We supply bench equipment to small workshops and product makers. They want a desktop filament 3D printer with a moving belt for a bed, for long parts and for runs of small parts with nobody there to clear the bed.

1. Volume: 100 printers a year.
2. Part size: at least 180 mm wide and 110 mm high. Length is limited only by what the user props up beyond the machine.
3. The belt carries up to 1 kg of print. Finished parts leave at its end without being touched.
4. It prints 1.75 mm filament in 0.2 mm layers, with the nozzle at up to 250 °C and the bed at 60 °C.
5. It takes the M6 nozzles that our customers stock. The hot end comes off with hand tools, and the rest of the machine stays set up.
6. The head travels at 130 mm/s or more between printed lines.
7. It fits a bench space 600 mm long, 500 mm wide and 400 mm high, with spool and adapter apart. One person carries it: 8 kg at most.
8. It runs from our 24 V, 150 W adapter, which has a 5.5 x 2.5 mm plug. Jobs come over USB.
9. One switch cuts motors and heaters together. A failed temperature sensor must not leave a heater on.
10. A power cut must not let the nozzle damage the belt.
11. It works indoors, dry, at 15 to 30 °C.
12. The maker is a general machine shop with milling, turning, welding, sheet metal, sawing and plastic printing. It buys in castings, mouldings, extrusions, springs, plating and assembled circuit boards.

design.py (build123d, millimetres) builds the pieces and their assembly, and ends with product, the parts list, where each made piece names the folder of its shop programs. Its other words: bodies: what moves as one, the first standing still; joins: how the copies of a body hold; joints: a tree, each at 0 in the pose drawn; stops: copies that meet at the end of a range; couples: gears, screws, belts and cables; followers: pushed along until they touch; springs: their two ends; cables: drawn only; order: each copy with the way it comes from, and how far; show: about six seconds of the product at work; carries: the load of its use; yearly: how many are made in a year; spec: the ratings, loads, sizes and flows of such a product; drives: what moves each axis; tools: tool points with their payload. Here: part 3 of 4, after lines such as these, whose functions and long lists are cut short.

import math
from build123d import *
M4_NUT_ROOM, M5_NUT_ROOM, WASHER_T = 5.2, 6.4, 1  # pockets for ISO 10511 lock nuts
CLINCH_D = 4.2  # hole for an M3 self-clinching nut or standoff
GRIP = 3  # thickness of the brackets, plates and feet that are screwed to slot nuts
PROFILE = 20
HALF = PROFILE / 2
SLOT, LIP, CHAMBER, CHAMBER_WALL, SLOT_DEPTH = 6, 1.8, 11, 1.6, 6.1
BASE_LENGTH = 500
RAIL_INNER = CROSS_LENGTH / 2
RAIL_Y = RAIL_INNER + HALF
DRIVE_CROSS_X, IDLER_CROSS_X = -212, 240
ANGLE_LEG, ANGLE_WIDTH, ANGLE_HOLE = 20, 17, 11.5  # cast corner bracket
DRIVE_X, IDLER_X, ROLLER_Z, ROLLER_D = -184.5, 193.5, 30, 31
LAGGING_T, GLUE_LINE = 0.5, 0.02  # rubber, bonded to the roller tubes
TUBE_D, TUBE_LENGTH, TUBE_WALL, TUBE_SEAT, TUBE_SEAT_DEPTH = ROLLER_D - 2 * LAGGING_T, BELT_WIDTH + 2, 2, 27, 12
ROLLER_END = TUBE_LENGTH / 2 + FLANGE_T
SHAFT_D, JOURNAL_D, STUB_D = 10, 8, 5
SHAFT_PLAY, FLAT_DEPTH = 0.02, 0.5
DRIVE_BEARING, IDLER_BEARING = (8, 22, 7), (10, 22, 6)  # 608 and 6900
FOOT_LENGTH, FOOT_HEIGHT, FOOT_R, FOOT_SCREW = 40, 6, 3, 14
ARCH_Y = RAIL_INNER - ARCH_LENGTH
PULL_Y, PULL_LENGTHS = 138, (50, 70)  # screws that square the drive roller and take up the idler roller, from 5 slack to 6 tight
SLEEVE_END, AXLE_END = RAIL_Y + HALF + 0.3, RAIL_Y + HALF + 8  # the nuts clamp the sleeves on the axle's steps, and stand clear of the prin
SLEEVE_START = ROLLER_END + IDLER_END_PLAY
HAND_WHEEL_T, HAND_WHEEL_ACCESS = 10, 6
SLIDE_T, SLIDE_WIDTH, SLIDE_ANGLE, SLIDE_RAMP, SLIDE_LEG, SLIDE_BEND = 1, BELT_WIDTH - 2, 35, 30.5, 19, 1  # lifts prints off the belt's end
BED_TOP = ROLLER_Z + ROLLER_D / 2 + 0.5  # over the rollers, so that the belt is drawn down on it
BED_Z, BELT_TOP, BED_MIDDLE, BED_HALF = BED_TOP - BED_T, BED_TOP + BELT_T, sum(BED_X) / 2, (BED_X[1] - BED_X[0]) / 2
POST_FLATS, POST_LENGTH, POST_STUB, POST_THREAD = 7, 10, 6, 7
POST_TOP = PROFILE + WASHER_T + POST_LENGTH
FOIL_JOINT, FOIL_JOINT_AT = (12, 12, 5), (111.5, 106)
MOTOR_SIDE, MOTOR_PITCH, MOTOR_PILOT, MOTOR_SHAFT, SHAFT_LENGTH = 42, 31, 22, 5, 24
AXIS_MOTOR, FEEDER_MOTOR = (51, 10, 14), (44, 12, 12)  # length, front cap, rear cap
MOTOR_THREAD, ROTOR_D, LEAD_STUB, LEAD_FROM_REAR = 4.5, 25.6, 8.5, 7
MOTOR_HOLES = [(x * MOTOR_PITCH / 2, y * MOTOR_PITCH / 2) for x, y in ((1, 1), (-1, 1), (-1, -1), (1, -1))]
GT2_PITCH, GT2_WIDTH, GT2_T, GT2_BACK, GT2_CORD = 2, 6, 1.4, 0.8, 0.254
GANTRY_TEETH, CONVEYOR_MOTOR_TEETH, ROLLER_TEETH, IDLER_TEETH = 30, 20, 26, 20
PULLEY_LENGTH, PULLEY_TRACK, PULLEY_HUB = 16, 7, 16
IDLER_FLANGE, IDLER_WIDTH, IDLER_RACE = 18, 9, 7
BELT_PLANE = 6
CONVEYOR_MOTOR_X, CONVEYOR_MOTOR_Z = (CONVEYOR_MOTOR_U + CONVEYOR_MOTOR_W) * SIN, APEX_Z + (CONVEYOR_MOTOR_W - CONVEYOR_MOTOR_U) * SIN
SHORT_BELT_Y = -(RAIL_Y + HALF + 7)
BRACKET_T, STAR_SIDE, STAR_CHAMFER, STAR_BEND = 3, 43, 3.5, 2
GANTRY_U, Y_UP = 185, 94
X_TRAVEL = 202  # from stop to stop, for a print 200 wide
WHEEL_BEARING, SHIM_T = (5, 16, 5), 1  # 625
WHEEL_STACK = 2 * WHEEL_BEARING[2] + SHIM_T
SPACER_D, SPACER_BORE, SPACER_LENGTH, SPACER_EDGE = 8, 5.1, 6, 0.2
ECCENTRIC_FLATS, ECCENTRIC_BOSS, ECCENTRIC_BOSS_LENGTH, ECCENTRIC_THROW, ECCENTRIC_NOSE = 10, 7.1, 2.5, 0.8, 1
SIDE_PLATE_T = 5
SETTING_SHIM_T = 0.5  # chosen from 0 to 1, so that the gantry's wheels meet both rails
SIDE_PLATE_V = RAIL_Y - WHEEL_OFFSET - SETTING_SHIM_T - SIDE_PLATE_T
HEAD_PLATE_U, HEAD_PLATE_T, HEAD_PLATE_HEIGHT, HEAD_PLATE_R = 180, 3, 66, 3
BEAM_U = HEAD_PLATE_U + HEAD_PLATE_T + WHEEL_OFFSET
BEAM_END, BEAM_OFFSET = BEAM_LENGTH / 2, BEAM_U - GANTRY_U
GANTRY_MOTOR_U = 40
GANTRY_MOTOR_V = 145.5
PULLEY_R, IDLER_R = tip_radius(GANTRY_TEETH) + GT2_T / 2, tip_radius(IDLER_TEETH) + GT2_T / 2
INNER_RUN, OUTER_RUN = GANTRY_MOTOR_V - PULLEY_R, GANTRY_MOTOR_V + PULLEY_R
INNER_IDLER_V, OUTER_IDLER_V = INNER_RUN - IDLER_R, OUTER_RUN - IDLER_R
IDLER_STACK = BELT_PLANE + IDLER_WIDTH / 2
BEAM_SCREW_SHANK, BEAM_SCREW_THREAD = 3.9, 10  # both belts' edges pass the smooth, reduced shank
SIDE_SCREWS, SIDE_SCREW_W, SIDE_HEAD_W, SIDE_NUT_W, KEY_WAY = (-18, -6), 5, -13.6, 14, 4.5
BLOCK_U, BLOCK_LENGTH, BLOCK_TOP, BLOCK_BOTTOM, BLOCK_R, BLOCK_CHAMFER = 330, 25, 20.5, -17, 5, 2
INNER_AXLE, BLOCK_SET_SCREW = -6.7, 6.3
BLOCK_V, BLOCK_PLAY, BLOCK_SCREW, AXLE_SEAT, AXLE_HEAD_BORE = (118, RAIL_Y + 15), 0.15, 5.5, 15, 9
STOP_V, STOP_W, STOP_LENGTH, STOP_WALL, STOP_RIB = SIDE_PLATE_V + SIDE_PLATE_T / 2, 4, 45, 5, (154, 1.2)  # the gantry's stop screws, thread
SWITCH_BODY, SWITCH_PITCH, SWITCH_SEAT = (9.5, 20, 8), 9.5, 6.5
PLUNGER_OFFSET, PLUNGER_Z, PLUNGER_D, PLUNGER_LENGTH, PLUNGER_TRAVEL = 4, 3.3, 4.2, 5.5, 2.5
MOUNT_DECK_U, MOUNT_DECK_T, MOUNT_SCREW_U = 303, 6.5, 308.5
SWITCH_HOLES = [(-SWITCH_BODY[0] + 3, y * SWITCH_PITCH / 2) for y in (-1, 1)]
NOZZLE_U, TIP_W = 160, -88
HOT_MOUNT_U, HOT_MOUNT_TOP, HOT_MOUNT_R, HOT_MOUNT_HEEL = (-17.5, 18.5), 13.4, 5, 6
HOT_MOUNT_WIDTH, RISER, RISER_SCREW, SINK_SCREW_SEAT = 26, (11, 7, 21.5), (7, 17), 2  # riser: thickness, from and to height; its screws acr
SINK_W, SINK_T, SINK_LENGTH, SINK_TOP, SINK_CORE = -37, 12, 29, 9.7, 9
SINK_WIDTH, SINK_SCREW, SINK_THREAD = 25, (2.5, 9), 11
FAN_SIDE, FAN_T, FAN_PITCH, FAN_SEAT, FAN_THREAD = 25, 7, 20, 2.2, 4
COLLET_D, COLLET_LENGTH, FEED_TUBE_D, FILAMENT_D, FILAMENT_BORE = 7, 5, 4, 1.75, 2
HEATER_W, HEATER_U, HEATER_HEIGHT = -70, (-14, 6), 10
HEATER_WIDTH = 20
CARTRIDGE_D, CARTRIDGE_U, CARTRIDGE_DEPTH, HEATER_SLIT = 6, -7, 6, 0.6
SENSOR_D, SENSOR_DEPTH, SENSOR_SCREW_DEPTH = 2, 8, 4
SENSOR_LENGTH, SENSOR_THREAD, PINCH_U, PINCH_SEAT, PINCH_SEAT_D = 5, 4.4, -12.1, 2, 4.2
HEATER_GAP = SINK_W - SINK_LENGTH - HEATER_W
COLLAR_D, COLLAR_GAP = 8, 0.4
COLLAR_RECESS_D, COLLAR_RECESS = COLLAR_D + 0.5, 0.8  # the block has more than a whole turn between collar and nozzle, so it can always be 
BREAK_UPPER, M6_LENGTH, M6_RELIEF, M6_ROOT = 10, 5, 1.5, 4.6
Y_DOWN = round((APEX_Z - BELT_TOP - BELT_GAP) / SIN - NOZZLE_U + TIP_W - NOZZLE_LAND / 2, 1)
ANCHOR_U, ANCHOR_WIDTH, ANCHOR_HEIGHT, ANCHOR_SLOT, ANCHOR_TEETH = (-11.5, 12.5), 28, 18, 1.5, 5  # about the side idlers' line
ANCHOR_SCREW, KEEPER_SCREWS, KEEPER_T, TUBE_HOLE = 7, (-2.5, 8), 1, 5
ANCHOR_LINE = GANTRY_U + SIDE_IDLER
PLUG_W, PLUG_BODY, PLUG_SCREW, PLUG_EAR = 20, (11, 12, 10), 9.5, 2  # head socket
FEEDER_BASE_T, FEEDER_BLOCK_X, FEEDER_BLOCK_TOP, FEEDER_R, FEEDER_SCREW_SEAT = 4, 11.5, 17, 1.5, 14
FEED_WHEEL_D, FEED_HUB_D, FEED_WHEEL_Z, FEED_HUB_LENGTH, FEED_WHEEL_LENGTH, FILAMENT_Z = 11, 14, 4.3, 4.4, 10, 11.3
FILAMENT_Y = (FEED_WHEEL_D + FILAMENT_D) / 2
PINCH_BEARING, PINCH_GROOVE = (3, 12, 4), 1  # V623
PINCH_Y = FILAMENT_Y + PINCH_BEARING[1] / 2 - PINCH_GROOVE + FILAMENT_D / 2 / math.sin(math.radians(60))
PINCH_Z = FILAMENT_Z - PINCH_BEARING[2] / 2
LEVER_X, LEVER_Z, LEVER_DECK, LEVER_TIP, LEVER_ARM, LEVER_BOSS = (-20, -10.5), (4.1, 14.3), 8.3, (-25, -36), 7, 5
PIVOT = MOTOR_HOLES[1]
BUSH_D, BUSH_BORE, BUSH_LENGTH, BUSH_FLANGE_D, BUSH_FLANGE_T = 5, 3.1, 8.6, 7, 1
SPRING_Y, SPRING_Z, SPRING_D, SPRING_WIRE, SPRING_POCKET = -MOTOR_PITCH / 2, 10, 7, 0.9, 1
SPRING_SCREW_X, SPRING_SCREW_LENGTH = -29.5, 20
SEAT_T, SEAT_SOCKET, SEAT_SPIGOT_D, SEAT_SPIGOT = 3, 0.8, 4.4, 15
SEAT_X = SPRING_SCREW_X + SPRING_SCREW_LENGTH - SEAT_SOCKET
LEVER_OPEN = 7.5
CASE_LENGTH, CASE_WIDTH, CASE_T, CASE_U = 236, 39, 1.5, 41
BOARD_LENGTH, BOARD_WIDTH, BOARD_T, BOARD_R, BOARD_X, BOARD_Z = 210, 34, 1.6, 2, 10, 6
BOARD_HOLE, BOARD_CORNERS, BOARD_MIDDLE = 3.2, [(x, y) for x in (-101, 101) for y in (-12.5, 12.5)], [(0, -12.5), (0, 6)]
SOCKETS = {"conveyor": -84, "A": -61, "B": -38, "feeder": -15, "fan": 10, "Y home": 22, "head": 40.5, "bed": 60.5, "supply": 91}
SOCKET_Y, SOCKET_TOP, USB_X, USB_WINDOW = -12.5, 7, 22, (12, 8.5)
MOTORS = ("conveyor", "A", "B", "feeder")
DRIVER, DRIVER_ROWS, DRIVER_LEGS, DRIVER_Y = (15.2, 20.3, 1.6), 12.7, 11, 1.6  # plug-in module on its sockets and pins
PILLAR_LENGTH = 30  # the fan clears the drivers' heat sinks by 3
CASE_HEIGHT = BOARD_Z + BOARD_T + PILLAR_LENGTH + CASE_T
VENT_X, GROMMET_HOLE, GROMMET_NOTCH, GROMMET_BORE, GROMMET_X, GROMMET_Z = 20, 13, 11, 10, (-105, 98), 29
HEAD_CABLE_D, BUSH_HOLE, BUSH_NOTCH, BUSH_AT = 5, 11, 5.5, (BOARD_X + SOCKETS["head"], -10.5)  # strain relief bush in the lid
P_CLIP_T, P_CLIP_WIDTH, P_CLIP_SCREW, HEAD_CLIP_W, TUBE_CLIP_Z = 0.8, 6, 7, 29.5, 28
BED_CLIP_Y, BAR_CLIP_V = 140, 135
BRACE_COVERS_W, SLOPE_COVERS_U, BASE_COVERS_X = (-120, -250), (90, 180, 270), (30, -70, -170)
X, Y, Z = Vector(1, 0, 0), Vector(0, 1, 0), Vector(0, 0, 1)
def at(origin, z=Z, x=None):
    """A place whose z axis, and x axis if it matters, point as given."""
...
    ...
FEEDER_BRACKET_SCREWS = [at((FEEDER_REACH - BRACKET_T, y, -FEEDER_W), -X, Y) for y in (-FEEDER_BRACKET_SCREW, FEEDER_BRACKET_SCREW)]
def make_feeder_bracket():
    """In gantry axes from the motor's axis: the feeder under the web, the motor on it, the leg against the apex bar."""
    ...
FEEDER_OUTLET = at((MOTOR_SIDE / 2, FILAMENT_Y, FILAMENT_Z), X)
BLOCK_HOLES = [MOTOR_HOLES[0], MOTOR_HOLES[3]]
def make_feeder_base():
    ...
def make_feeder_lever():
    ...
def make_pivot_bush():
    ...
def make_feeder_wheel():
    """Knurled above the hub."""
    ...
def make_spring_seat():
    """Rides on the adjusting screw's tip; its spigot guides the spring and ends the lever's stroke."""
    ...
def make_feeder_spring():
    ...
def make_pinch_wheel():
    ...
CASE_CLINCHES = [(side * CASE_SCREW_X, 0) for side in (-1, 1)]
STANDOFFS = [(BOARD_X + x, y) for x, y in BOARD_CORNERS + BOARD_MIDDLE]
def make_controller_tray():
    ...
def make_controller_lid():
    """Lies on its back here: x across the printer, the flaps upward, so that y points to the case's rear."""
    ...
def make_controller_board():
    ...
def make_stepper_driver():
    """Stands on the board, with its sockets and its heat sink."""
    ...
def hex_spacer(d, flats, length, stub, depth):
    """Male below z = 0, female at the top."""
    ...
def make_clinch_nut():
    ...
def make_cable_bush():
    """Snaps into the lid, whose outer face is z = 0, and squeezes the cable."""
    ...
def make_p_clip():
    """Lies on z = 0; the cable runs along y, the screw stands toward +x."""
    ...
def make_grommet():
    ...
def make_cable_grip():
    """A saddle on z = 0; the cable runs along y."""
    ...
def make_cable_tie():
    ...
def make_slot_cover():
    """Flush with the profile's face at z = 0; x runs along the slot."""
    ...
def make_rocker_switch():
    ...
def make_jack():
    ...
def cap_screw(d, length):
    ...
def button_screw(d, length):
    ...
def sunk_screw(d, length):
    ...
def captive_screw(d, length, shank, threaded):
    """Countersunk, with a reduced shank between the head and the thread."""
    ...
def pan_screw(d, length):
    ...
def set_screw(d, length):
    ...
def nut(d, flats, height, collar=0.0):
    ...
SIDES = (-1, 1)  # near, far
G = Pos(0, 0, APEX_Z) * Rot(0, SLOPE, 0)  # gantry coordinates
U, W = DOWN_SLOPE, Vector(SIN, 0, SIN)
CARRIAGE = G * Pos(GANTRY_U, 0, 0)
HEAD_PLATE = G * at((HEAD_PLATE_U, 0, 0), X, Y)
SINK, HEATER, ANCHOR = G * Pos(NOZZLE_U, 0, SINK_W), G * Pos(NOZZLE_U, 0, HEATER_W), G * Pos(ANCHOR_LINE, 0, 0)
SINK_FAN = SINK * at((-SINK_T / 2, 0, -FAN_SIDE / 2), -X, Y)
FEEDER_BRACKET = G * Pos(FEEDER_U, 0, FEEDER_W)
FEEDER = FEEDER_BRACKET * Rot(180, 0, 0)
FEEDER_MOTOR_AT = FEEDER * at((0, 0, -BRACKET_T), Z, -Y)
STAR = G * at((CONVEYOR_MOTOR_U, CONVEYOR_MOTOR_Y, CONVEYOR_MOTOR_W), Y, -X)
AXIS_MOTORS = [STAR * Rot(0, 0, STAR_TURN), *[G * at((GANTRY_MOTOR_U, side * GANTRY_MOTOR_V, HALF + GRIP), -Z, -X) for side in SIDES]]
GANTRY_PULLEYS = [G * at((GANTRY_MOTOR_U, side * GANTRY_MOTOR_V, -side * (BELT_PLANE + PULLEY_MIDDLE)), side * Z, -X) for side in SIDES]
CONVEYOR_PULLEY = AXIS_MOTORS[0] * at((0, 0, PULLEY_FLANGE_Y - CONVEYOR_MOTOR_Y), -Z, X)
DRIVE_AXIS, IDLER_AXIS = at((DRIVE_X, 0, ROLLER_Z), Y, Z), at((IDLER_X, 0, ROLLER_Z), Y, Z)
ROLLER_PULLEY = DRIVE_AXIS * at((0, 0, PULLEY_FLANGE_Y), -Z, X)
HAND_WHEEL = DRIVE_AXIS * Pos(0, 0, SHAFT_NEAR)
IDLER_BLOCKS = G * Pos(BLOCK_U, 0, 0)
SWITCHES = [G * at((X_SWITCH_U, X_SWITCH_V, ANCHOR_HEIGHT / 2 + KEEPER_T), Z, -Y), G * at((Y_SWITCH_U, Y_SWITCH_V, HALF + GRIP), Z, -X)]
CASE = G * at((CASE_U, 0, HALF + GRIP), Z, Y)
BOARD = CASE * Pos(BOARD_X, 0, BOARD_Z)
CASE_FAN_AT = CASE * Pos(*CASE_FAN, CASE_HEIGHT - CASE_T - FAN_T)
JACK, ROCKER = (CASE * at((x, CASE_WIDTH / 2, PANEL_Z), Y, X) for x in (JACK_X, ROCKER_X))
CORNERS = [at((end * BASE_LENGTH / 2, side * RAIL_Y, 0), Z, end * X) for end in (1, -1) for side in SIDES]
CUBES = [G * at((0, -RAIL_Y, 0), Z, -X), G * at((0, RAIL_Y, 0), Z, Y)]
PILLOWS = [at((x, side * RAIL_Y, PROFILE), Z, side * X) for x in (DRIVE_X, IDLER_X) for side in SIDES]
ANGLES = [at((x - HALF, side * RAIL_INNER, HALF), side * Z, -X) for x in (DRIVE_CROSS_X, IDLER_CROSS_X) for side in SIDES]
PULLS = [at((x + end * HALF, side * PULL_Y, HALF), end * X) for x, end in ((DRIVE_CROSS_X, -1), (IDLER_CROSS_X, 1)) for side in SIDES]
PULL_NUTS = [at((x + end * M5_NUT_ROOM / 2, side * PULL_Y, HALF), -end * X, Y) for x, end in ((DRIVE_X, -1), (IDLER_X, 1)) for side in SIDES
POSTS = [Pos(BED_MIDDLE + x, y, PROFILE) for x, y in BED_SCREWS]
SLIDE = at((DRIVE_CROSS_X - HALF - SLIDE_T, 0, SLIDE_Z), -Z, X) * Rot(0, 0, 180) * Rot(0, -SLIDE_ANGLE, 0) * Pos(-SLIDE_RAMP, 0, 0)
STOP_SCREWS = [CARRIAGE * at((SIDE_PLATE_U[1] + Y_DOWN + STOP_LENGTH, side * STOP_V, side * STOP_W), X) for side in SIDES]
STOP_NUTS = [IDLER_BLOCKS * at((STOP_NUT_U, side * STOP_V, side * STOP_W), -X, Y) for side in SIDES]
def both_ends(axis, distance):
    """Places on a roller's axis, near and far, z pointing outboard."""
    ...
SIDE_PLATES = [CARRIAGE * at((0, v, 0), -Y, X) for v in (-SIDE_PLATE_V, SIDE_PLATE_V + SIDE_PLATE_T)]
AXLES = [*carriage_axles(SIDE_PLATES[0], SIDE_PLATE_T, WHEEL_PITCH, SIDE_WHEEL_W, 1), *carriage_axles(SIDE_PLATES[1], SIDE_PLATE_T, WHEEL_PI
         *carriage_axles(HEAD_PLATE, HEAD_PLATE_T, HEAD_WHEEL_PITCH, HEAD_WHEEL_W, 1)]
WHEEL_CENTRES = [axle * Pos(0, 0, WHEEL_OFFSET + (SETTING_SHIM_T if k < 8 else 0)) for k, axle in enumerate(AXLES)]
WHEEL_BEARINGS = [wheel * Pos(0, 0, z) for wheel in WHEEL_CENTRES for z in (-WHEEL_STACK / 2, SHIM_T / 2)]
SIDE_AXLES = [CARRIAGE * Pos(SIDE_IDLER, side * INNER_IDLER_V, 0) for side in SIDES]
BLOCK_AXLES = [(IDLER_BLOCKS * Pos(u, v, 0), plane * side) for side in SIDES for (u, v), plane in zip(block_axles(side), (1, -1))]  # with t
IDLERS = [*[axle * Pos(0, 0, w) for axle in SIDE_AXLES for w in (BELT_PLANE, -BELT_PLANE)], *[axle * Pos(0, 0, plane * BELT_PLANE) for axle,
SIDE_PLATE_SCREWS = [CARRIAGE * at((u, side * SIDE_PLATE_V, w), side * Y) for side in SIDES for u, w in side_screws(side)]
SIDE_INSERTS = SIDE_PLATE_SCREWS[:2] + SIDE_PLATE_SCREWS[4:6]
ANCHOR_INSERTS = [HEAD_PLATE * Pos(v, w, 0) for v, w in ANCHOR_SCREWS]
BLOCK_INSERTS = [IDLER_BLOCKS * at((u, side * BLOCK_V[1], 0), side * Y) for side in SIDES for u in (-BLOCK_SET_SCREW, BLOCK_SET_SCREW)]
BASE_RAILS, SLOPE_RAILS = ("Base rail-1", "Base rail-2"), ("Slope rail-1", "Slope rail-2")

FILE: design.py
M5_SLOTS = [*[(BASE_RAILS[k % 2], angle * at((ANGLE_HOLE, 0, 0), Y, X)) for k, angle in enumerate(ANGLES)],
            *[(f"Cross member-{k // 2 + 1}", angle * at((0, ANGLE_HOLE, 0), X, Y)) for k, angle in enumerate(ANGLES)],
            *[(BASE_RAILS[k % 2], pillow * Pos(x, 0, 0)) for k, pillow in enumerate(PILLOWS) for x in (-FOOT_SCREW, FOOT_SCREW)],
            *[(SLOPE_RAILS[side > 0], IDLER_BLOCKS * Pos(u, side * RAIL_Y, HALF)) for side in SIDES for u in (-BLOCK_SCREW, BLOCK_SCREW)]]
SLIDE_SLOTS = [("Cross member-1", SLIDE * place * Pos(0, 0, -SLIDE_T)) for place in SLIDE_SCREWS]
M4_SLOTS = [(BASE_RAILS[k % 2], post) for k, post in enumerate(POSTS)]
M3_SLOTS = [*[("Cross member-3", G * at((u, v, HALF), Z, Y)) if u == 0 else (SLOPE_RAILS[side > 0], G * Pos(u, v, HALF)) for side in SIDES for u, v in motor_plate_screws(side)],
            *[("Cross member-3", FEEDER_BRACKET * place * Pos(0, 0, -GRIP)) for place in FEEDER_BRACKET_SCREWS],
            *[("Slope rail-3", STAR * place * Pos(0, 0, -GRIP)) for place in STAR_SCREWS],
            (SLOPE_RAILS[1], G * Pos(MOUNT_SCREW_U, RAIL_Y, HALF))]

ALL_M5_SLOTS = M5_SLOTS + SLIDE_SLOTS
FILAMENT_AT = FEEDER * at((MOTOR_SIDE / 2 - COLLET_LENGTH, FILAMENT_Y, FILAMENT_Z), X)
SPRING_AXIS = FEEDER * at((0, SPRING_Y, SPRING_Z), X)
PINCH = FEEDER * Pos(0, PINCH_Y, PINCH_Z)
AXLE_SCREWS = [*[axle * at((0, 0, SIDE_HEAD_W), -Z) for axle in SIDE_AXLES], *[axle * Pos(0, 0, AXLE_SEAT) for axle, _ in BLOCK_AXLES]]
AXLE_NUTS = [*[axle * Pos(0, 0, SIDE_NUT_W) for axle in SIDE_AXLES], *[axle * at((0, 0, BLOCK_NUT_W), -Z, Y) for axle, _ in BLOCK_AXLES]]
PULLEYS = [CONVEYOR_PULLEY, *GANTRY_PULLEYS, ROLLER_PULLEY]
FEED_WHEEL = FEEDER_MOTOR_AT * Pos(0, 0, BRACKET_T + FEED_WHEEL_Z)
HUBS = [*[(pulley * Pos(0, 0, PULLEY_SCREW_Z), MOTOR_SHAFT) for pulley in PULLEYS[:3]], (ROLLER_PULLEY * Pos(0, 0, PULLEY_SCREW_Z), JOURNAL_D),
        (HAND_WHEEL * Pos(0, 0, HAND_WHEEL_T / 2), STUB_D), (FEED_WHEEL * Pos(0, 0, FEED_HUB_LENGTH / 2), MOTOR_SHAFT)]  # with their shafts; x points at the flat
GROMMETS = [CASE * at((x, (CASE_WIDTH - CASE_T) / 2, GROMMET_Z), Y, -Z) for x in GROMMET_X]
CLINCHES = [*[HEAD_PLATE * Pos(v, w, HEAD_PLATE_T) for v, w in MOUNT_SCREWS], *[CASE * Pos(x, y, CASE_T) for x, y in CASE_CLINCHES]]
P_CLIPS = [HEAD_PLATE * at((0, HEAD_CLIP_W, 0), -Z, X), CASE * at((-FILAMENT_Y, CASE_WIDTH / 2, TUBE_CLIP_Z), Y, X)]
P_CLIP_SCREWS = [clip * Pos(P_CLIP_SCREW, 0, 2 * P_CLIP_T) for clip in P_CLIPS]
CLIPS = [("Bed plate-1", at((FOIL_JOINT_AT[0], BED_CLIP_Y, BED_Z), -Z, X)), ("Cross member-3", G * at((0, BAR_CLIP_V, -HALF), -Z, X))]
COVERS = [*[(f"Slope rail-{k}", G * at((0, v, w), Y, Z)) for k, v in ((3, -RAIL_INNER), (4, RAIL_Y + HALF)) for w in BRACE_COVERS_W],
          *[(SLOPE_RAILS[1], G * at((u, RAIL_INNER, 0), -Y, X)) for u in SLOPE_COVERS_U], *[(BASE_RAILS[1], at((x, RAIL_Y + HALF, HALF), Y, X)) for x in BASE_COVERS_X]]
M5_LONG, M3_SET = 40, 4

if __name__ == "__main__":
    base_rail, slope_rail, cross_member, corner_block, apex_cube = make_base_rail(), make_slope_rail(), make_cross_member(), make_corner_block(), make_apex_cube()
    corner_bracket, insert, clinch_nut, collet, fan = make_corner_bracket(), make_insert(), make_clinch_nut(), make_collet(), make_fan()
    slot_nut_m3, slot_nut_m4, slot_nut_m5 = (make_slot_nut(d) for d in (3, 4, 5))
    drive_pillow, idler_pillow, roller_tube, drive_plug, idler_plug = make_drive_pillow_block(), make_idler_pillow_block(), make_roller_tube(), make_drive_plug(), make_idler_plug()
    axle_sleeve, v_wheel, wheel_spacer, eccentric, keeper = make_axle_sleeve(), make_v_wheel(), make_wheel_spacer(), make_eccentric_spacer(), make_belt_keeper()
    short_spacer, long_spacer, idler_wheel, idler_race = make_short_idler_spacer(), make_long_idler_spacer(), make_idler_wheel(), make_idler_race()
    axis_motor, axis_rotor, gantry_pulley = stepper_case(*AXIS_MOTOR, 3), stepper_rotor(AXIS_MOTOR[0]), make_pulley(GANTRY_TEETH)
    switch_body, switch_plunger, beam_spacer, driver, grommet = make_switch_body(), make_switch_plunger(), make_beam_spacer(), make_stepper_driver(), make_grommet()
    lagging, bed_spring, bed_post, pillar = ring(TUBE_D + 2 * GLUE_LINE, ROLLER_D, TUBE_LENGTH), make_bed_spring(), hex_spacer(4, POST_FLATS, POST_LENGTH, POST_STUB, POST_THREAD), hex_spacer(3, 5, PILLAR_LENGTH, 6, 7)
    cable_grip, cable_tie, slot_cover, p_clip = make_cable_grip(), make_cable_tie(), make_slot_cover(), make_p_clip()
    inner_608, outer_608 = bearing_inner(DRIVE_BEARING, 12.5), bearing_outer(DRIVE_BEARING, 12.5)
    inner_6900, outer_6900 = bearing_inner(IDLER_BEARING, 13.8), bearing_outer(IDLER_BEARING, 13.8)
    inner_625, outer_625 = bearing_inner(WHEEL_BEARING, 8.5), bearing_outer(WHEEL_BEARING, 8.5)
    shim, setting_shim = (ring(5.05, SPACER_D, thickness) for thickness in (SHIM_T, SETTING_SHIM_T))
    m5x6, m5x8, m5x12, m5x20, m5x30 = (button_screw(5, length) for length in (6, 8, 12, 20, 30))
    m3x5, m3x6, m3x8, m3x16, m3x20, m3x25 = (button_screw(3, length) for length in (5, 6, 8, 16, 20, 25))
    sunk_m3x8, sunk_m3x10, cap_m5x40, m2x8, m2x12 = sunk_screw(3, 8), sunk_screw(3, 10), cap_screw(5, M5_LONG), cap_screw(2, 8), cap_screw(2, 12)
    captive_m5x40 = captive_screw(5, M5_LONG, BEAM_SCREW_SHANK, BEAM_SCREW_THREAD)
    set_m3x4, set_m3x10, set_m4x5, tapping = set_screw(3, M3_SET), set_screw(3, 10), set_screw(4, 5), pan_screw(2.2, 13)
    sunk_m4x20, stop_screw, drive_pull, idler_pull = sunk_screw(4, 20), pan_screw(4, STOP_LENGTH), *[cap_screw(5, length) for length in PULL_LENGTHS]
    m2_nut, m3_nut, m4_nut, m5_nut, m8_nut = nut(2, 4, 1.6), nut(3, 5.5, 2.4, 1.6), nut(4, 7, 3.2, 1.8), nut(5, 8, 4.7, 1.5), nut(8, 13, 6.8)
    m4_washer, m5_washer, standoff = ring(4.3, 12, WASHER_T), ring(5.3, 10, WASHER_T), ring(3, CLINCH_D, BOARD_Z)

    assembly = Compound(children=[
        *[at((-BASE_LENGTH / 2, side * RAIL_Y, HALF), X, Y) * base_rail for side in SIDES],  # Base rail
        *[G * at((HALF, side * RAIL_Y, 0), X, Y) * slope_rail for side in SIDES],  # Slope rail
        *[G * at((0, side * RAIL_Y, -HALF), -Z, Y) * slope_rail for side in SIDES],  # Slope rail
        *[at((x, -RAIL_INNER, HALF), Y, X) * cross_member for x in (DRIVE_CROSS_X, IDLER_CROSS_X)],  # Cross member
        G * at((0, -RAIL_INNER, 0), Y, X) * cross_member,  # Cross member-3
        *[place * corner_block for place in CORNERS],  # Corner block
        *[place * apex_cube for place in CUBES],  # Apex cube
        *[place * corner_bracket for place in ANGLES],  # Corner bracket
        *[place * CORNER_BASE_SCREW * m5x20 for place in CORNERS],  # Base end screw
        *[place * CORNER_SLOPE_SCREW * m5x12 for place in CORNERS],  # End screw

        *[cube * place * m5x12 for cube in CUBES for place in CUBE_SCREWS],  # End screw
        *[place * slot_nut_m5 for _, place in ALL_M5_SLOTS],  # Slot nut M5
        *[place * Pos(0, 0, GRIP) * m5x8 for _, place in M5_SLOTS],  # Slot screw M5
        *[place * slot_nut_m3 for _, place in M3_SLOTS],  # Slot nut M3
        *[place * Pos(0, 0, GRIP) * sunk_m3x8 for _, place in M3_SLOTS],  # Slot screw M3

        *[place * drive_pillow for place in PILLOWS[:2]],  # Drive pillow block
        *[place * idler_pillow for place in PILLOWS[2:]],  # Idler pillow block
        *[axis * roller_tube for axis in (DRIVE_AXIS, IDLER_AXIS)],  # Roller tube
        *[axis * Pos(0, 0, -TUBE_LENGTH / 2) * lagging for axis in (DRIVE_AXIS, IDLER_AXIS)],  # Roller lagging
        *[place * drive_plug for place in both_ends(DRIVE_AXIS, TUBE_LENGTH / 2)],  # Drive plug
        *[place * idler_plug for place in both_ends(IDLER_AXIS, TUBE_LENGTH / 2)],  # Idler plug
        DRIVE_AXIS * make_drive_shaft(),  # Drive shaft-1
        *[place * at((SHAFT_D / 2 - FLAT_DEPTH + 5, 0, 0), X) * set_m4x5 for place in both_ends(DRIVE_AXIS, HUB_SCREW_Y)],  # Plug set screw
        *[place * inner_608 for place in both_ends(DRIVE_AXIS, ARCH_Y)],  # Drive bearing inner ring
        *[place * outer_608 for place in both_ends(DRIVE_AXIS, ARCH_Y)],  # Drive bearing outer ring
        IDLER_AXIS * make_idler_axle(),  # Idler axle-1
        *[place * inner_6900 for place in both_ends(IDLER_AXIS, ROLLER_END - IDLER_BEARING[2])],  # Idler bearing inner ring
        *[place * outer_6900 for place in both_ends(IDLER_AXIS, ROLLER_END - IDLER_BEARING[2])],  # Idler bearing outer ring
        *[place * axle_sleeve for place in both_ends(IDLER_AXIS, SLEEVE_START)],  # Axle sleeve
        *[place * m8_nut for place in both_ends(IDLER_AXIS, SLEEVE_END)],  # Axle nut
        *[place * m5_washer for place in PULLS],  # Pull washer
        *[place * Pos(0, 0, WASHER_T) * drive_pull for place in PULLS[:2]],  # Drive pull screw
        *[place * Pos(0, 0, WASHER_T) * idler_pull for place in PULLS[2:]],  # Idler pull screw
        *[place * m5_nut for place in PULL_NUTS],  # Pull nut
        Location() * make_conveyor_belt(),  # Conveyor belt-1
        SLIDE * make_slide_plate(),  # Slide plate-1
        *[place * Pos(0, 0, SLIDE_T) * m5x6 for _, place in SLIDE_SLOTS],  # Slide screw
        at((BED_MIDDLE, 0, BED_TOP), -Z, X) * make_bed_plate(),  # Bed plate-1
        Pos(0, 0, BED_Z) * make_bed_foil(),  # Bed heater-1
        *[post * slot_nut_m4 for post in POSTS],  # Slot nut M4
        *[post * m4_washer for post in POSTS],  # Post washer
        *[post * Pos(0, 0, WASHER_T) * bed_post for post in POSTS],  # Bed post
        *[post * Pos(0, 0, POST_TOP - PROFILE) * bed_spring for post in POSTS],  # Bed spring
        *[post * Pos(0, 0, BED_TOP - PROFILE) * sunk_m4x20 for post in POSTS],  # Bed screw
        STAR * make_conveyor_motor_bracket(),  # Conveyor motor bracket-1
        *[place * axis_motor for place in AXIS_MOTORS],  # Axis motor
        *[place * axis_rotor for place in AXIS_MOTORS],  # Axis motor rotor
        *[motor * Pos(x, y, GRIP) * m3x6 for motor in AXIS_MOTORS for x, y in MOTOR_HOLES],  # Motor screw
        CONVEYOR_PULLEY * make_pulley(CONVEYOR_MOTOR_TEETH),  # Conveyor motor pulley-1
        ROLLER_PULLEY * make_pulley(ROLLER_TEETH, JOURNAL_D),  # Roller pulley-1
        at((DRIVE_X, SHORT_BELT_Y, ROLLER_Z), Y, (CONVEYOR_MOTOR_X - DRIVE_X, 0, CONVEYOR_MOTOR_Z - ROLLER_Z)) * make_short_belt(),  # Conveyor drive belt GT2-1
        HAND_WHEEL * make_hand_wheel(),  # Hand wheel-1
        *[hub * at((d / 2 - FLAT_DEPTH + M3_SET, 0, 0), X) * set_m3x4 for hub, d in HUBS],  # Set screw
        *[hub * at((0, d / 2 + M3_SET, 0), Y) * set_m3x4 for hub, d in HUBS[:4]],  # Set screw

        G * Pos(0, 0, HALF) * make_near_motor_plate(),  # Near motor plate-1
        G * Pos(0, 0, HALF) * make_far_motor_plate(),  # Far motor plate-1
        *[place * gantry_pulley for place in GANTRY_PULLEYS],  # Gantry pulley
        IDLER_BLOCKS * make_near_idler_block(),  # Near idler block-1
        IDLER_BLOCKS * make_far_idler_block(),  # Far idler block-1
        *[place * Pos(0, 0, RAIL_Y + HALF - SLOT_DEPTH + 10 - BLOCK_V[1]) * set_m3x10 for place in BLOCK_INSERTS],  # Block set screw
        *[place * insert for place in SIDE_INSERTS + ANCHOR_INSERTS + BLOCK_INSERTS],  # Insert
        *[place * stop_screw for place in STOP_SCREWS],  # Stop screw
        *[place * m4_nut for place in STOP_NUTS],  # Stop nut
        *[place * idler_wheel for place in IDLERS],  # Belt idler
        *[place * idler_race for place in IDLERS],  # Belt idler race
        *[axle * Pos(0, 0, IDLER_WIDTH / 2 - BELT_PLANE) * short_spacer for axle in SIDE_AXLES],  # Short idler spacer
        *[axle * at((0, 0, -plane * IDLER_STACK), plane * Z) * long_spacer for axle, plane in BLOCK_AXLES],  # Long idler spacer
        *[place * cap_m5x40 for place in AXLE_SCREWS],  # Idler screw
        *[place * m5_nut for place in AXLE_NUTS],  # Idler nut
        G * make_switch_mount(),  # Switch mount-1
        *[place * switch_body for place in SWITCHES],  # Home switch
        *[place * PLUNGER_AT * switch_plunger for place in SWITCHES],  # Home switch plunger
        *[place * Pos(x, y, SWITCH_SEAT) * tapping for place in SWITCHES for x, y in SWITCH_HOLES],  # Switch screw

        G * at((BEAM_U, -BEAM_END, 0), Y, X) * make_x_beam(),  # X beam-1
        SIDE_PLATES[0] * make_near_side_plate(),  # Near side plate-1
        SIDE_PLATES[1] * make_far_side_plate(),  # Far side plate-1
        CARRIAGE * make_near_side_block(),  # Near side block-1
        CARRIAGE * make_far_side_block(),  # Far side block-1
        *[G * at((BEAM_U, side * BEAM_END, 0), side * Y, X) * beam_spacer for side in SIDES],  # Beam spacer
        *[G * at((BEAM_U, side * (SIDE_PLATE_V + SIDE_PLATE_T), 0), side * Y) * captive_m5x40 for side in SIDES],  # Beam screw
        *[place * Pos(0, 0, SIDE_PLATE_T) * sunk_m3x10 for place in SIDE_PLATE_SCREWS],  # Side block screw
        *[wheel * v_wheel for wheel in WHEEL_CENTRES],  # V wheel
        *[place * inner_625 for place in WHEEL_BEARINGS],  # Wheel bearing inner ring
        *[place * outer_625 for place in WHEEL_BEARINGS],  # Wheel bearing outer ring
        *[wheel * Pos(0, 0, -SHIM_T / 2) * shim for wheel in WHEEL_CENTRES],  # Wheel shim
        *[axle * Pos(0, 0, SPACER_LENGTH) * setting_shim for axle in AXLES[:8]],  # Setting shim
        *[axle * wheel_spacer for k, axle in enumerate(AXLES) if k % 4 < 2],  # Wheel spacer
        *[axle * Pos(-ECCENTRIC_THROW, 0, 0) * eccentric for k, axle in enumerate(AXLES) if k % 4 >= 2],  # Eccentric spacer
        *[axle * at((0, 0, -SIDE_PLATE_T if k < 8 else -HEAD_PLATE_T), -Z) * m5x30 for k, axle in enumerate(AXLES)],  # Wheel screw
        *[wheel * Pos(0, 0, WHEEL_STACK / 2) * Rot(0, 0, 15) * m5_nut for wheel in WHEEL_CENTRES],  # Wheel nut

        HEAD_PLATE * make_head_plate(),  # Head plate-1
        SINK * make_hot_end_mount(),  # Hot end mount-1
        ANCHOR * make_belt_anchor(),  # Belt anchor-1
        *[ANCHOR * Pos(0, 0, w) * keeper for w in (ANCHOR_HEIGHT / 2, -ANCHOR_HEIGHT / 2 - KEEPER_T)],  # Belt keeper
        *[ANCHOR * Pos(0, v, ANCHOR_HEIGHT / 2 + KEEPER_T) * m3x25 for v in KEEPER_SCREWS],  # Keeper screw
        *[ANCHOR * at((0, v, -ANCHOR_HEIGHT / 2 - KEEPER_T), -Z, Y) * m3_nut for v in KEEPER_SCREWS],  # Keeper nut
        *[place * Pos(0, 0, HEAD_PLATE_T) * m3x8 for place in ANCHOR_INSERTS],  # Head screw
        *[SINK * place * m3x16 for place in RISER_HOLES],  # Mount screw
        *[place * clinch_nut for place in CLINCHES],  # Clinch nut
        HEAD_PLATE * at((0, PLUG_W, 0), -Z, -X) * make_head_socket(),  # Head socket-1
        *[HEAD_PLATE * at((v, w, -PLUG_EAR), -Z) * m3x5 for v, w in PLUG_SCREWS],  # Socket screw
        *[place * p_clip for place in P_CLIPS],  # P-clip
        P_CLIP_SCREWS[0] * m3x5,  # Head clip screw-1
        P_CLIP_SCREWS[1] * m3x8,  # Tube clip screw-1
        P_CLIPS[1] * at((P_CLIP_SCREW, 0, -CASE_T), -Z, X) * m3_nut,  # Tube clip nut-1
        SINK * make_heat_sink(),  # Heat sink-1
        *[SINK * Pos(u, v, HOT_MOUNT_TOP - SINK_SCREW_SEAT) * m3x20 for u, v in SINK_SCREWS],  # Sink screw
        *[place * collet for place in (SINK * Pos(0, 0, HOT_MOUNT_TOP), FEEDER * FEEDER_OUTLET)],  # Tube collet
        *[place * fan for place in (SINK_FAN, CASE_FAN_AT)],  # Fan
        *[SINK * place * Pos(0, 0, FAN_T - FAN_SEAT) * m2x8 for place in FAN_SCREWS],  # Sink fan screw
        HEATER * make_heat_break(),  # Heat break-1
        HEATER * make_heater_block(),  # Heater block-1
        G * Pos(NOZZLE_U, 0, TIP_W) * make_nozzle(),  # Nozzle-1
        HEATER * at((CARTRIDGE_U, HEATER_WIDTH / 2, -CARTRIDGE_DEPTH), Y) * plain_rod(CARTRIDGE_D, HEATER_WIDTH),  # Heater cartridge-1
        HEATER * Pos(PINCH_U, 0, -PINCH_SEAT) * m2x8,  # Cartridge screw-1
        HEATER * SENSOR_AT * plain_rod(SENSOR_D - 0.1, SENSOR_LENGTH),  # Thermistor-1
        HEATER * SENSOR_SCREW_AT * ring(3.2, 7, 0.5),  # Thermistor washer-1
        HEATER * SENSOR_SCREW_AT * Pos(0, 0, 0.5) * pan_screw(3, 4),  # Thermistor screw-1

        FEEDER_BRACKET * make_feeder_bracket(),  # Feeder bracket-1
        FEEDER_MOTOR_AT * stepper_case(*FEEDER_MOTOR, 0),  # Feeder motor-1
        FEEDER_MOTOR_AT * stepper_rotor(FEEDER_MOTOR[0]),  # Feeder motor rotor-1
        FEEDER * make_feeder_base(),  # Feeder base-1
        *[FEEDER * Pos(x, y, FEEDER_SCREW_SEAT) * m3x20 for x, y in BLOCK_HOLES],  # Feeder block screw
        FEEDER * Pos(*MOTOR_HOLES[2], FEEDER_BASE_T) * sunk_m3x10,  # Feeder base screw-1
        FEED_WHEEL * make_feeder_wheel(),  # Feeder wheel-1
        FEEDER * make_feeder_lever(),  # Feeder lever-1
        FEEDER * Pos(*PIVOT, FEEDER_BASE_T) * make_pivot_bush(),  # Pivot bush-1
        FEEDER * Pos(*PIVOT, FEEDER_BASE_T + BUSH_LENGTH + BUSH_FLANGE_T) * m3x20,  # Pivot screw-1
        PINCH * make_pinch_wheel(),  # Pinch bearing outer ring-1
        PINCH * bearing_inner(PINCH_BEARING, 5.2),  # Pinch bearing inner ring-1
        PINCH * Pos(0, 0, PINCH_BEARING[2]) * m3x8,  # Pinch screw-1
        SPRING_AXIS * at((0, 0, SPRING_SCREW_X), -Z) * cap_screw(4, SPRING_SCREW_LENGTH),  # Tension screw-1
        SPRING_AXIS * Pos(0, 0, SEAT_X) * make_spring_seat(),  # Spring seat-1
        SPRING_AXIS * Pos(0, 0, SEAT_X + SEAT_T) * make_feeder_spring(),  # Feeder spring-1
        FILAMENT_AT * plain_rod(FILAMENT_D, MOTOR_SIDE - COLLET_LENGTH),  # Filament-1

        CASE * make_controller_tray(),  # Controller tray-1
        *[CASE * at((x, y, -GRIP), -Z) * m3x8 for x, y in CASE_CLINCHES],  # Tray screw
        *[CASE * Pos(x, y, 0) * standoff for x, y in STANDOFFS],  # Board standoff
        BOARD * make_controller_board(),  # Controller board-1
        *[BOARD * Pos(SOCKETS[name], DRIVER_Y, BOARD_T) * driver for name in MOTORS],  # Stepper driver
        *[BOARD * Pos(x, y, BOARD_T) * pillar for x, y in BOARD_CORNERS],  # Lid pillar
        *[BOARD * Pos(x, y, BOARD_T) * m3x6 for x, y in BOARD_MIDDLE],  # Case screw
        *[CASE * Pos(BOARD_X + x, y, CASE_HEIGHT) * m3x6 for x, y in BOARD_CORNERS],  # Case screw
        CASE * at((0, 0, CASE_HEIGHT), -Z, X) * make_controller_lid(),  # Controller lid-1
        *[CASE_FAN_AT * Pos(x, y, FAN_T + CASE_T) * m2x12 for x, y in FAN_HOLES],  # Case fan screw
        *[CASE_FAN_AT * at((x, y, 0), -Z) * m2_nut for x, y in FAN_HOLES],  # Case fan nut
        *[place * grommet for place in GROMMETS],  # Grommet
        CASE * Pos(*BUSH_AT, CASE_HEIGHT) * make_cable_bush(),  # Cable bush-1
        *[place * Pos(0, 0, -1.5 * CASE_T) * cable_tie for place in GROMMETS],  # Cable tie
        *[place * cable_grip for _, place in CLIPS],  # Cable grip
        *[place * slot_cover for _, place in COVERS],  # Slot cover
        ROCKER * make_rocker_switch(),  # Power switch-1
        JACK * make_jack(),  # Supply jack-1
        JACK * at((0, 0, -CASE_T), -Z, X) * nut(8, 10, 2),  # Jack nut-1
    ])


# The product

def copies(name, *numbers):
    return [f"{name}-{k}" for k in numbers]


def first(name, count, start=1):
    return copies(name, *range(start, start + count))


def each(number, *names):
    return [f"{name}-{number}" for name in names]


def way(place, local=Z):
    return (place * Pos(local)).position - place.position


def g(u, v, w):
    return (G * Pos(u, v, w)).position


def made(name, material, finish, **more):
    return {name: {"folder": name.lower().replace(" ", "_"), "material": material, "finish": finish, **more}}


def bought(name, what, **more):
    return {name: {"bought": what, **more}}


def thread(d, pitch, start, end, male=False):
    return {"male": male, "d": d, "pitch": pitch, "from": start, "to": end}


PAINT, PLASTIC, SILVER, ZINC = "#bebeb4 paint", "#bebeb4 plastic", "aluminium", "zinc steel"
EXTRUDED, PLATE, SHEET, PRINTED = "aluminium 6063-T6", "aluminium 6061-T6", "aluminium 5052-H32", "PETG"
AXIS_STEPPER = "NEMA 17 stepper motor 42 x 51, 0.9 deg, 1.5 A, 0.5 N m holding"
FEEDER_STEPPER = "NEMA 17 stepper motor 42 x 44, 1.8 deg, 1.2 A, 0.42 N m holding"
IDLER_UNIT, SWITCH_UNIT, PINCH_UNIT = "smooth GT2 idler pulley, 12 mm tread, 5 mm bore, with ball bearings", "plunger limit switch 5 V, 20 x 9.5 x 8", "V-groove ball bearing V623ZZ, 3 x 12 x 4"
MOTOR_THREADS = [thread(3, 0.5, (x, y, 0), (x, y, -MOTOR_THREAD)) for x, y in MOTOR_HOLES]

pieces = {}

for piece in [
    *[made(name, EXTRUDED, SILVER) for name in ("Base rail", "Slope rail", "Cross member", "X beam")],
    *[made(name, PLATE, SILVER) for name in ("Corner block", "Apex cube", "Roller tube", "Drive plug", "Idler plug", "Axle sleeve", "Hand wheel", "Feeder base", "Feeder lever",
                                             "Beam spacer", "Hot end mount", "Short idler spacer", "Long idler spacer", "Spring seat")],
    *[made(name, SHEET, SILVER) for name in ("Bed plate", "Slide plate", "Near motor plate", "Far motor plate", "Near side plate", "Far side plate", "Head plate", "Belt keeper", "Controller tray", "Controller lid")],
    *[made(name, "steel DC01", ZINC) for name in ("Conveyor motor bracket", "Feeder bracket")],
    *[made(name, PRINTED, PLASTIC) for name in ("Drive pillow block", "Idler pillow block", "Near idler block", "Far idler block", "Near side block", "Far side block", "Switch mount", "Belt anchor")],
    *[made(name, "stainless steel 303", "stainless steel") for name in ("Drive shaft", "Idler axle", "Feeder wheel")],
    made("Pivot bush", "brass C360", "brass"),
    *[made(name, "spring steel", "steel") for name in ("Feeder spring", "Bed spring")],
    made("Controller board", "FR4", "green plastic"),
    made("Heat sink", PLATE, SILVER, threads=[thread(6, 1, (0, 0, -SINK_LENGTH), (0, 0, SINK_THREAD - SINK_LENGTH))]),
    made("Heater block", PLATE, SILVER, threads=[thread(6, 1, (0, 0, -COLLAR_RECESS), (0, 0, -HEATER_HEIGHT))]),
    made("Heat break", "stainless steel 303", "stainless steel", threads=[thread(6, 1, (0, 0, COLLAR_GAP - M6_RELIEF), (0, 0, -M6_LENGTH), True),
                                                                          thread(6, 1, (0, 0, HEATER_GAP + M6_RELIEF), (0, 0, HEATER_GAP + BREAK_UPPER), True)]),

    bought("Nozzle", "pointed brass nozzle M6, 0.4 orifice, for 1.75 filament", finish="brass", material="brass",
           threads=[thread(6, 1, (0, 0, NOZZLE_SHOULDER + M6_RELIEF), (0, 0, NOZZLE_SHOULDER + NOZZLE_STUB), True)]),
    bought("V wheel", "solid V wheel 24.4 x 10.2, for two 625 bearings", finish=PLASTIC, material="acetal"),
    bought("Wheel spacer", "round spacer 5.1 x 8 x 6", finish=SILVER, material="aluminium"),
    bought("Eccentric spacer", "eccentric spacer for V wheels, 6 long, 10 across flats", finish="stainless steel", material="stainless steel"),
    bought("Axis motor", AXIS_STEPPER, finish=PAINT, material="steel", grams=300, threads=MOTOR_THREADS),
    bought("Axis motor rotor", AXIS_STEPPER, finish="steel", material="steel", grams=90),
    bought("Feeder motor", FEEDER_STEPPER, finish=PAINT, material="steel", grams=250, threads=MOTOR_THREADS),
    bought("Feeder motor rotor", FEEDER_STEPPER, finish="steel", material="steel", grams=75),
    *[bought(name, f"GT2 pulley, {teeth} teeth, {bore} mm bore", finish=SILVER, material="aluminium",
             threads=[thread(3, 0.5, side * PULLEY_HUB / 2 + Z * PULLEY_SCREW_Z, side * bore / 2 + Z * PULLEY_SCREW_Z) for side in (X, Y)])
      for name, teeth, bore in (("Conveyor motor pulley", CONVEYOR_MOTOR_TEETH, MOTOR_SHAFT), ("Roller pulley", ROLLER_TEETH, JOURNAL_D), ("Gantry pulley", GANTRY_TEETH, MOTOR_SHAFT))],
    bought("Belt idler", IDLER_UNIT, finish=SILVER, material="aluminium", grams=3),
    bought("Belt idler race", IDLER_UNIT, finish="steel", material="steel", grams=2),
    bought("Conveyor drive belt GT2", "GT2 toothed belt, closed, 150 x 6", finish="black rubber", material="rubber", grams=1.5),
    bought("Conveyor belt", "endless polyester conveyor belt faced with polyimide, 852 x 220 x 0.5", finish="#9c9c94 plastic", material="fabric", grams=110),
    bought("Roller lagging", "nitrile roller sleeve for a 30 mm tube, 0.5 wall, cut to 222", finish="black rubber", material="rubber NBR"),
    bought("Bed heater", "self-adhesive polyimide foil heater 24 V 60 W with 100 k thermistor and 110 C thermal fuse", finish="#b87820 plastic", material="polyimide", grams=10),
    bought("Heater cartridge", "heater cartridge 6 x 20, 24 V 40 W", finish="stainless steel", material="stainless steel", grams=4),
    bought("Thermistor", "glass thermistor 100 k, B 3950", finish="#6a4a30 plastic", material="glass", grams=0.1),
    bought("Fan", "axial fan 25 x 25 x 7, 24 V 1 W", finish=PLASTIC, material="PBT", grams=5),
    bought("Home switch", SWITCH_UNIT, finish=PLASTIC, material="PBT", grams=2),
    bought("Home switch plunger", SWITCH_UNIT, finish="dark grey plastic", material="acetal", grams=0.2),
    bought("Head socket", "keyed 8-way panel socket and plug, 2.5 mm pitch, 3 A", finish="light grey plastic", material="PA6", grams=3),
    bought("Tube collet", "press-in collet for 4 mm tube", finish="dark grey plastic", material="brass", grams=1),
    bought("Stepper driver", "DRV8825 stepper driver module 45 V 2.2 A, with heat sink and two 8-pin sockets", finish="#6a3a8a plastic", material="FR4", grams=4),
    bought("Filament", "PLA filament 1.75", finish="white plastic", material="PLA", prop=True),
    bought("Corner bracket", "die-cast corner bracket for 20 mm profile", finish=SILVER, material="aluminium"),
    *[bought(f"Slot nut M{d}", f"spring-ball slot nut M{d} for 6 mm slot", finish=ZINC, material="steel", threads=[thread(d, pitch, (0, 0, NUT_THREAD[0]), (0, 0, NUT_THREAD[1]))])
      for d, pitch in ((3, 0.5), (4, 0.7), (5, 0.8))],
    *[bought(name, f"hexagon spacer M{d} x {length}, male and female", finish=finish, material=material,
             threads=[thread(d, pitch, (0, 0, 0), (0, 0, -stub), True), thread(d, pitch, (0, 0, length), (0, 0, length - depth))])
      for name, finish, material, d, pitch, length, stub, depth in (("Lid pillar", "brass", "brass", 3, 0.5, PILLAR_LENGTH, 6, 7), ("Bed post", ZINC, "steel", 4, 0.7, POST_LENGTH, POST_STUB, POST_THREAD))],
    bought("Post washer", "large washer 4.3 x 12 x 1", finish=ZINC, material="steel"),
    bought("Cable bush", "strain relief bush for 5 mm cable, 11 mm hole", finish="black plastic", material="PA6"),
    bought("P-clip", "nylon P-clip for 5 mm cable", finish="black plastic", material="PA6"),
    bought("Grommet", "split rubber grommet for a 13 mm hole", finish="black rubber", material="rubber"),
    bought("Cable tie", "cable tie 100 x 2.5", finish="black plastic", material="PA6"),
    bought("Slot cover", "soft cover strip for 6 mm slot, cut to 60", finish=PLASTIC, material="TPE"),
    bought("Cable grip", "self-adhesive cable clamp for 3 mm cable", finish="black plastic", material="PA6"),
    bought("Wheel shim", "shim ring 5 x 8 x 1", finish="steel", material="steel"),
    bought("Setting shim", "shim ring 5 x 8 x 0.5", finish="steel", material="steel"),
    bought("Power switch", "rocker switch 19 x 13, 30 V 10 A", finish="black plastic", material="PA6", grams=4),
    bought("Supply jack", "DC panel jack 5.5 x 2.5, 24 V 8 A", finish="black plastic", material="brass", grams=4, threads=[thread(8, 1, (0, 0, 0), (0, 0, -8), True)]),
    bought("Jack nut", "panel nut M8 x 1", finish=ZINC, material="brass", threads=[thread(8, 1, (0, 0, 0), (0, 0, 2))]),
    *[bought(f"{name} bearing {part} ring", what) for name, what in (("Drive", "BEARING 608"), ("Idler", "BEARING 6900"), ("Wheel", "BEARING 625")) for part in ("inner", "outer")],
    *[bought(f"Pinch bearing {part} ring", PINCH_UNIT, finish="steel", material="steel") for part in ("inner", "outer")],
    bought("Insert", "INSERT M3x4"),
    bought("Idler screw", "ISO4762 M5x40", finish="blackened steel"),
    bought("Beam screw", "captive countersunk socket screw M5 x 40, class 8.8, shank 3.9, thread 10 long", finish=ZINC, material="steel",
           threads=[thread(5, 0.8, (0, 0, BEAM_SCREW_THREAD - M5_LONG), (0, 0, -M5_LONG), True)]),
    *[bought(name, what, finish=ZINC) for name, what in {
        "Base end screw": "ISO7380 M5x20", "End screw": "ISO7380 M5x12", "Slot screw M5": "ISO7380 M5x8", "Slide screw": "ISO7380 M5x6", "Wheel screw": "ISO7380 M5x30",
        "Slot screw M3": "ISO10642 M3x8", "Side block screw": "ISO10642 M3x10", "Feeder base screw": "ISO10642 M3x10",
        "Drive pull screw": "ISO4762 M5x50", "Idler pull screw": "ISO4762 M5x70", "Pull washer": "ISO7089 M5", "Pull nut": "ISO7040 M5",
        "Bed screw": "ISO10642 M4x20", "Stop screw": "ISO7045 M4x45", "Stop nut": "ISO10511 M4", "Mount screw": "ISO7380 M3x16", "Tray screw": "ISO7380 M3x8",
        "Head clip screw": "ISO7380 M3x5", "Tube clip screw": "ISO7380 M3x8", "Tube clip nut": "ISO10511 M3", "Clinch nut": "CLINCH M3",
        "Socket screw": "ISO7380 M3x5", "Case screw": "ISO7380 M3x6", "Motor screw": "ISO7380 M3x6", "Head screw": "ISO7380 M3x8", "Pinch screw": "ISO7380 M3x8",
        "Sink screw": "ISO7380 M3x20", "Pivot screw": "ISO7380 M3x20", "Feeder block screw": "ISO7380 M3x20", "Keeper screw": "ISO7380 M3x25", "Tension screw": "ISO4762 M4x20",
        "Cartridge screw": "ISO4762 M2x8", "Sink fan screw": "ISO4762 M2x8", "Case fan screw": "ISO4762 M2x12", "Thermistor screw": "ISO7045 M3x4", "Switch screw": "TAPPING 2.2x13",
        "Set screw": "ISO4026 M3x4", "Block set screw": "ISO4026 M3x10", "Plug set screw": "ISO4026 M4x5", "Thermistor washer": "ISO7089 M3",
        "Axle nut": "ISO4032 M8", "Idler nut": "ISO7040 M5", "Wheel nut": "ISO7040 M5", "Keeper nut": "ISO10511 M3", "Case fan nut": "ISO4032 M2",
        "Board standoff": "STANDOFF M3x6"}.items()],
]:
    pieces.update(piece)


def wheel_rings(k, part):
    return copies(f"Wheel bearing {part} ring", 2 * k - 1, 2 * k)


def wheel_spacer_of(k):
    carriage, place = divmod(k - 1, 4)
    return f"{'Wheel' if place < 2 else 'Eccentric'} spacer-{2 * carriage + place % 2 + 1}"


def axle_parts(*wheels):
    return [copy for k in wheels for copy in [*wheel_rings(k, "inner"), wheel_spacer_of(k), *each(k, "Wheel shim", "Wheel screw", "Wheel nut")]]


WHEELS, BELT_IDLERS = range(1, len(AXLES) + 1), range(1, len(IDLERS) + 1)
bodies = {
    "frame": [],
    "gantry": [*each(1, "X beam", "Near side plate", "Far side plate", "Near side block", "Far side block"), *first("Beam spacer", 2), *first("Beam screw", 2), *first("Side block screw", 8), *first("Insert", 4),
               *first("Belt idler race", 4), *first("Short idler spacer", 2), *first("Idler screw", 2), *first("Idler nut", 2), *first("Setting shim", 8), *axle_parts(*WHEELS[:8])],
    "head": [*each(1, "Head plate", "Hot end mount", "Belt anchor", "Head socket", "Heat sink", "Tube collet", "Fan", "Heat break", "Heater block", "Nozzle", "Heater cartridge",
                   "Cartridge screw", "Thermistor", "Thermistor washer", "Thermistor screw", "Home switch", "P-clip", "Head clip screw"),
             *[copy for name in ("Belt keeper", "Keeper screw", "Keeper nut", "Socket screw", "Sink screw", "Sink fan screw", "Head screw", "Mount screw", "Clinch nut", "Switch screw") for copy in first(name, 2)],
             *first("Insert", 2, 5), *axle_parts(*WHEELS[8:])],
    "drive roller": [*each(1, "Roller tube", "Roller lagging", "Drive shaft", "Roller pulley", "Hand wheel"), *first("Drive plug", 2), *first("Plug set screw", 2), *first("Drive bearing inner ring", 2),
                     *copies("Set screw", 4, 5, 10)],
    "idler roller": [*each(2, "Roller tube", "Roller lagging"), *first("Idler plug", 2), *first("Idler bearing outer ring", 2)],
    "conveyor rotor": ["Axis motor rotor-1", "Conveyor motor pulley-1", *copies("Set screw", 1, 7)],
    "rotor A": ["Axis motor rotor-2", "Gantry pulley-1", *copies("Set screw", 2, 8)],
    "rotor B": ["Axis motor rotor-3", "Gantry pulley-2", *copies("Set screw", 3, 9)],
    "feeder rotor": ["Feeder motor rotor-1", "Feeder wheel-1", "Set screw-6"],
    "lever": each(1, "Feeder lever", "Pinch bearing inner ring", "Pinch screw", "Tension screw", "Spring seat"),
    "pinch wheel": ["Pinch bearing outer ring-1"],
    "X plunger": ["Home switch plunger-1"],
    "Y plunger": ["Home switch plunger-2"],
    **{f"wheel {k}": [f"V wheel-{k}", *wheel_rings(k, "outer")] for k in WHEELS},
    **{f"idler {k}": [f"Belt idler-{k}"] for k in BELT_IDLERS},
}


def hinge(name, on, place, moves=None, **more):
    return {"name": name, "type": "hinge", "on": on, "moves": moves or name, "at": place.position, "axis": way(place), **more}


def slide(name, on, moves, point, axis, span):
    return {"name": name, "type": "slide", "on": on, "moves": moves, "at": point, "axis": axis, "range": span}


joints = [
    slide("Y", "frame", "gantry", g(GANTRY_U, 0, 0), U, [-Y_UP, Y_DOWN]),
    slide("X", "gantry", "head", g(BEAM_U, 0, 0), Y, [-X_TRAVEL / 2, X_TRAVEL / 2]),
    hinge("conveyor", "frame", DRIVE_AXIS, "drive roller"),
    hinge("feeder", "frame", FEED_WHEEL, "feeder rotor"),
    hinge("idler roller", "frame", IDLER_AXIS),
    *[hinge(name, "frame", place) for name, place in zip(("conveyor rotor", "rotor A", "rotor B"), AXIS_MOTORS)],
    hinge("lever", "frame", FEEDER * Pos(*PIVOT, LEVER_DECK), range=[0, LEVER_OPEN]),
    hinge("pinch wheel", "lever", PINCH),
    *[slide(f"{axis} plunger", on, f"{axis} plunger", (place * PLUNGER_AT).position, way(place, -X), [0, PLUNGER_TRAVEL]) for axis, on, place in zip("XY", ("head", "frame"), SWITCHES)],
    *[hinge(f"wheel {k}", "gantry" if k <= 8 else "head", WHEEL_CENTRES[k - 1]) for k in WHEELS],
    *[hinge(f"idler {k}", "gantry" if k <= 4 else "frame", IDLERS[k - 1]) for k in BELT_IDLERS],
]

joins = [
    *[[f"{plug} plug-{k}", f"Roller tube-{tube}", "press"] for tube, plug in ((1, "Drive"), (2, "Idler")) for k in (1, 2)],
    *[[f"Drive bearing outer ring-{k}", f"Drive pillow block-{k}", "press"] for k in (1, 2)],
    *[[f"Idler bearing outer ring-{k}", f"Idler plug-{k}", "press"] for k in (1, 2)],
    *[[copy, f"V wheel-{k}", "press"] for k in WHEELS for copy in wheel_rings(k, "outer")],
    *[[f"Insert-{2 * k - n}", f"{host}-1", "press"] for k, host in enumerate(("Near side block", "Far side block", "Belt anchor", "Near idler block", "Far idler block"), 1) for n in (1, 0)],
    *[[f"Roller lagging-{k}", f"Roller tube-{k}", "glue"] for k in (1, 2)],
    *[[copy, "Head plate-1", "press"] for copy in first("Clinch nut", 2)],
    *[[copy, "Controller tray-1", "press"] for copy in first("Board standoff", 6) + first("Clinch nut", 2, 3)],
    *[[copy, "Controller board-1", "solder"] for copy in first("Stepper driver", 4)],
    *[[copy, "Controller tray-1", "snap"] for copy in first("Grommet", 2)], ["Cable bush-1", "Controller lid-1", "snap"],
    ["Thermistor-1", "Heater block-1", "glue"],  # potted in heat-conducting cement, good for 300 C
    ["Power switch-1", "Controller tray-1", "snap"], ["Bed heater-1", "Bed plate-1", "glue"], ["Heater cartridge-1", "Heater block-1", "clamp"],
    *[[f"Cable grip-{k}", profile, "glue"] for k, (profile, _) in enumerate(CLIPS, 1)],
    *[[f"Slot cover-{k}", profile, "snap"] for k, (profile, _) in enumerate(COVERS, 1)],
    ["Tube collet-1", "Hot end mount-1", "press"], ["Tube collet-2", "Feeder base-1", "press"],
]


# Belts and cables

def run(body, radius, *corners):
    """Points and directions along straight runs that are joined by bends of one radius."""
    corners = [Vector(corner) for corner in corners]
    ways = [(b - a).normalized() for a, b in zip(corners, corners[1:])]
    points = [[body, corners[0], ways[0]]]
    for corner, before, after in zip(corners[1:], ways, ways[1:]):
        reach = radius * math.tan(math.radians(before.get_angle(after)) / 2)
        points += [[body, corner - before * reach, before], [body, corner + after * reach, after]]
    return points + [[body, corners[-1], ways[-1]]]


def gantry_belt(side):
    """From the head round one side's motor, across the foot of the slope and back to the head from the other side."""
    w, across, inner_u = -side * BELT_PLANE, side * Y, BLOCK_U + INNER_AXLE
    stations = [("head", ANCHOR_LINE + IDLER_R, ANCHOR_WIDTH / 2 - ANCHOR_TEETH * GT2_PITCH, across), ("gantry", ANCHOR_LINE + IDLER_R, INNER_IDLER_V, across), ("gantry", ANCHOR_LINE, INNER_RUN, -U),
                ("frame", GANTRY_MOTOR_U, INNER_RUN, -U), ("rotor A" if side < 0 else "rotor B", GANTRY_MOTOR_U - PULLEY_R, GANTRY_MOTOR_V, across), ("frame", GANTRY_MOTOR_U, OUTER_RUN, U),
                ("frame", BLOCK_U, OUTER_RUN, U), ("frame", BLOCK_U + IDLER_R, OUTER_IDLER_V, -across), ("frame", inner_u + IDLER_R, -INNER_IDLER_V, -across), ("frame", inner_u, -INNER_RUN, -U),
                ("gantry", ANCHOR_LINE, -INNER_RUN, -U), ("gantry", ANCHOR_LINE - IDLER_R, -INNER_IDLER_V, across), ("head", ANCHOR_LINE - IDLER_R, ANCHOR_TEETH * GT2_PITCH - ANCHOR_WIDTH / 2, across)]
    return {"d": GT2_T, "finish": "black rubber", "through": [[body, g(u, side * v, w), heading] for body, u, v, heading in stations]}


def c(x, y, z):
    return (CASE * Pos(x, y, z)).position


def socket(name, up=0.0):
    return (BOARD * Pos(SOCKETS[name], SOCKET_Y, BOARD_T + SOCKET_TOP + up)).position


def free_loop(radius, fixed, moving):
    """A run from the frame to the head. Both ends are held upright, and the arch between them stands by its own stiffness, above the belts."""
    points = run("frame", radius, *fixed, *moving)
    return points[:2 * len(fixed) - 1] + [["head", point, heading] for _, point, heading in points[2 * len(fixed) - 1:]]


def into_case(name, grommet, across, up, *lane):
    """From in front of a grommet through it, along the given corners under the lid, and down onto a socket."""
    x, z = GROMMET_X[grommet] + across, GROMMET_Z + up
    return [c(x, CASE_U - FRONT_RUN_U, z), c(x, lane[0][1], z), *[c(*corner) for corner in lane[1:]], c(BOARD_X + SOCKETS[name], SOCKET_Y, lane[-1][2]), socket(name)]
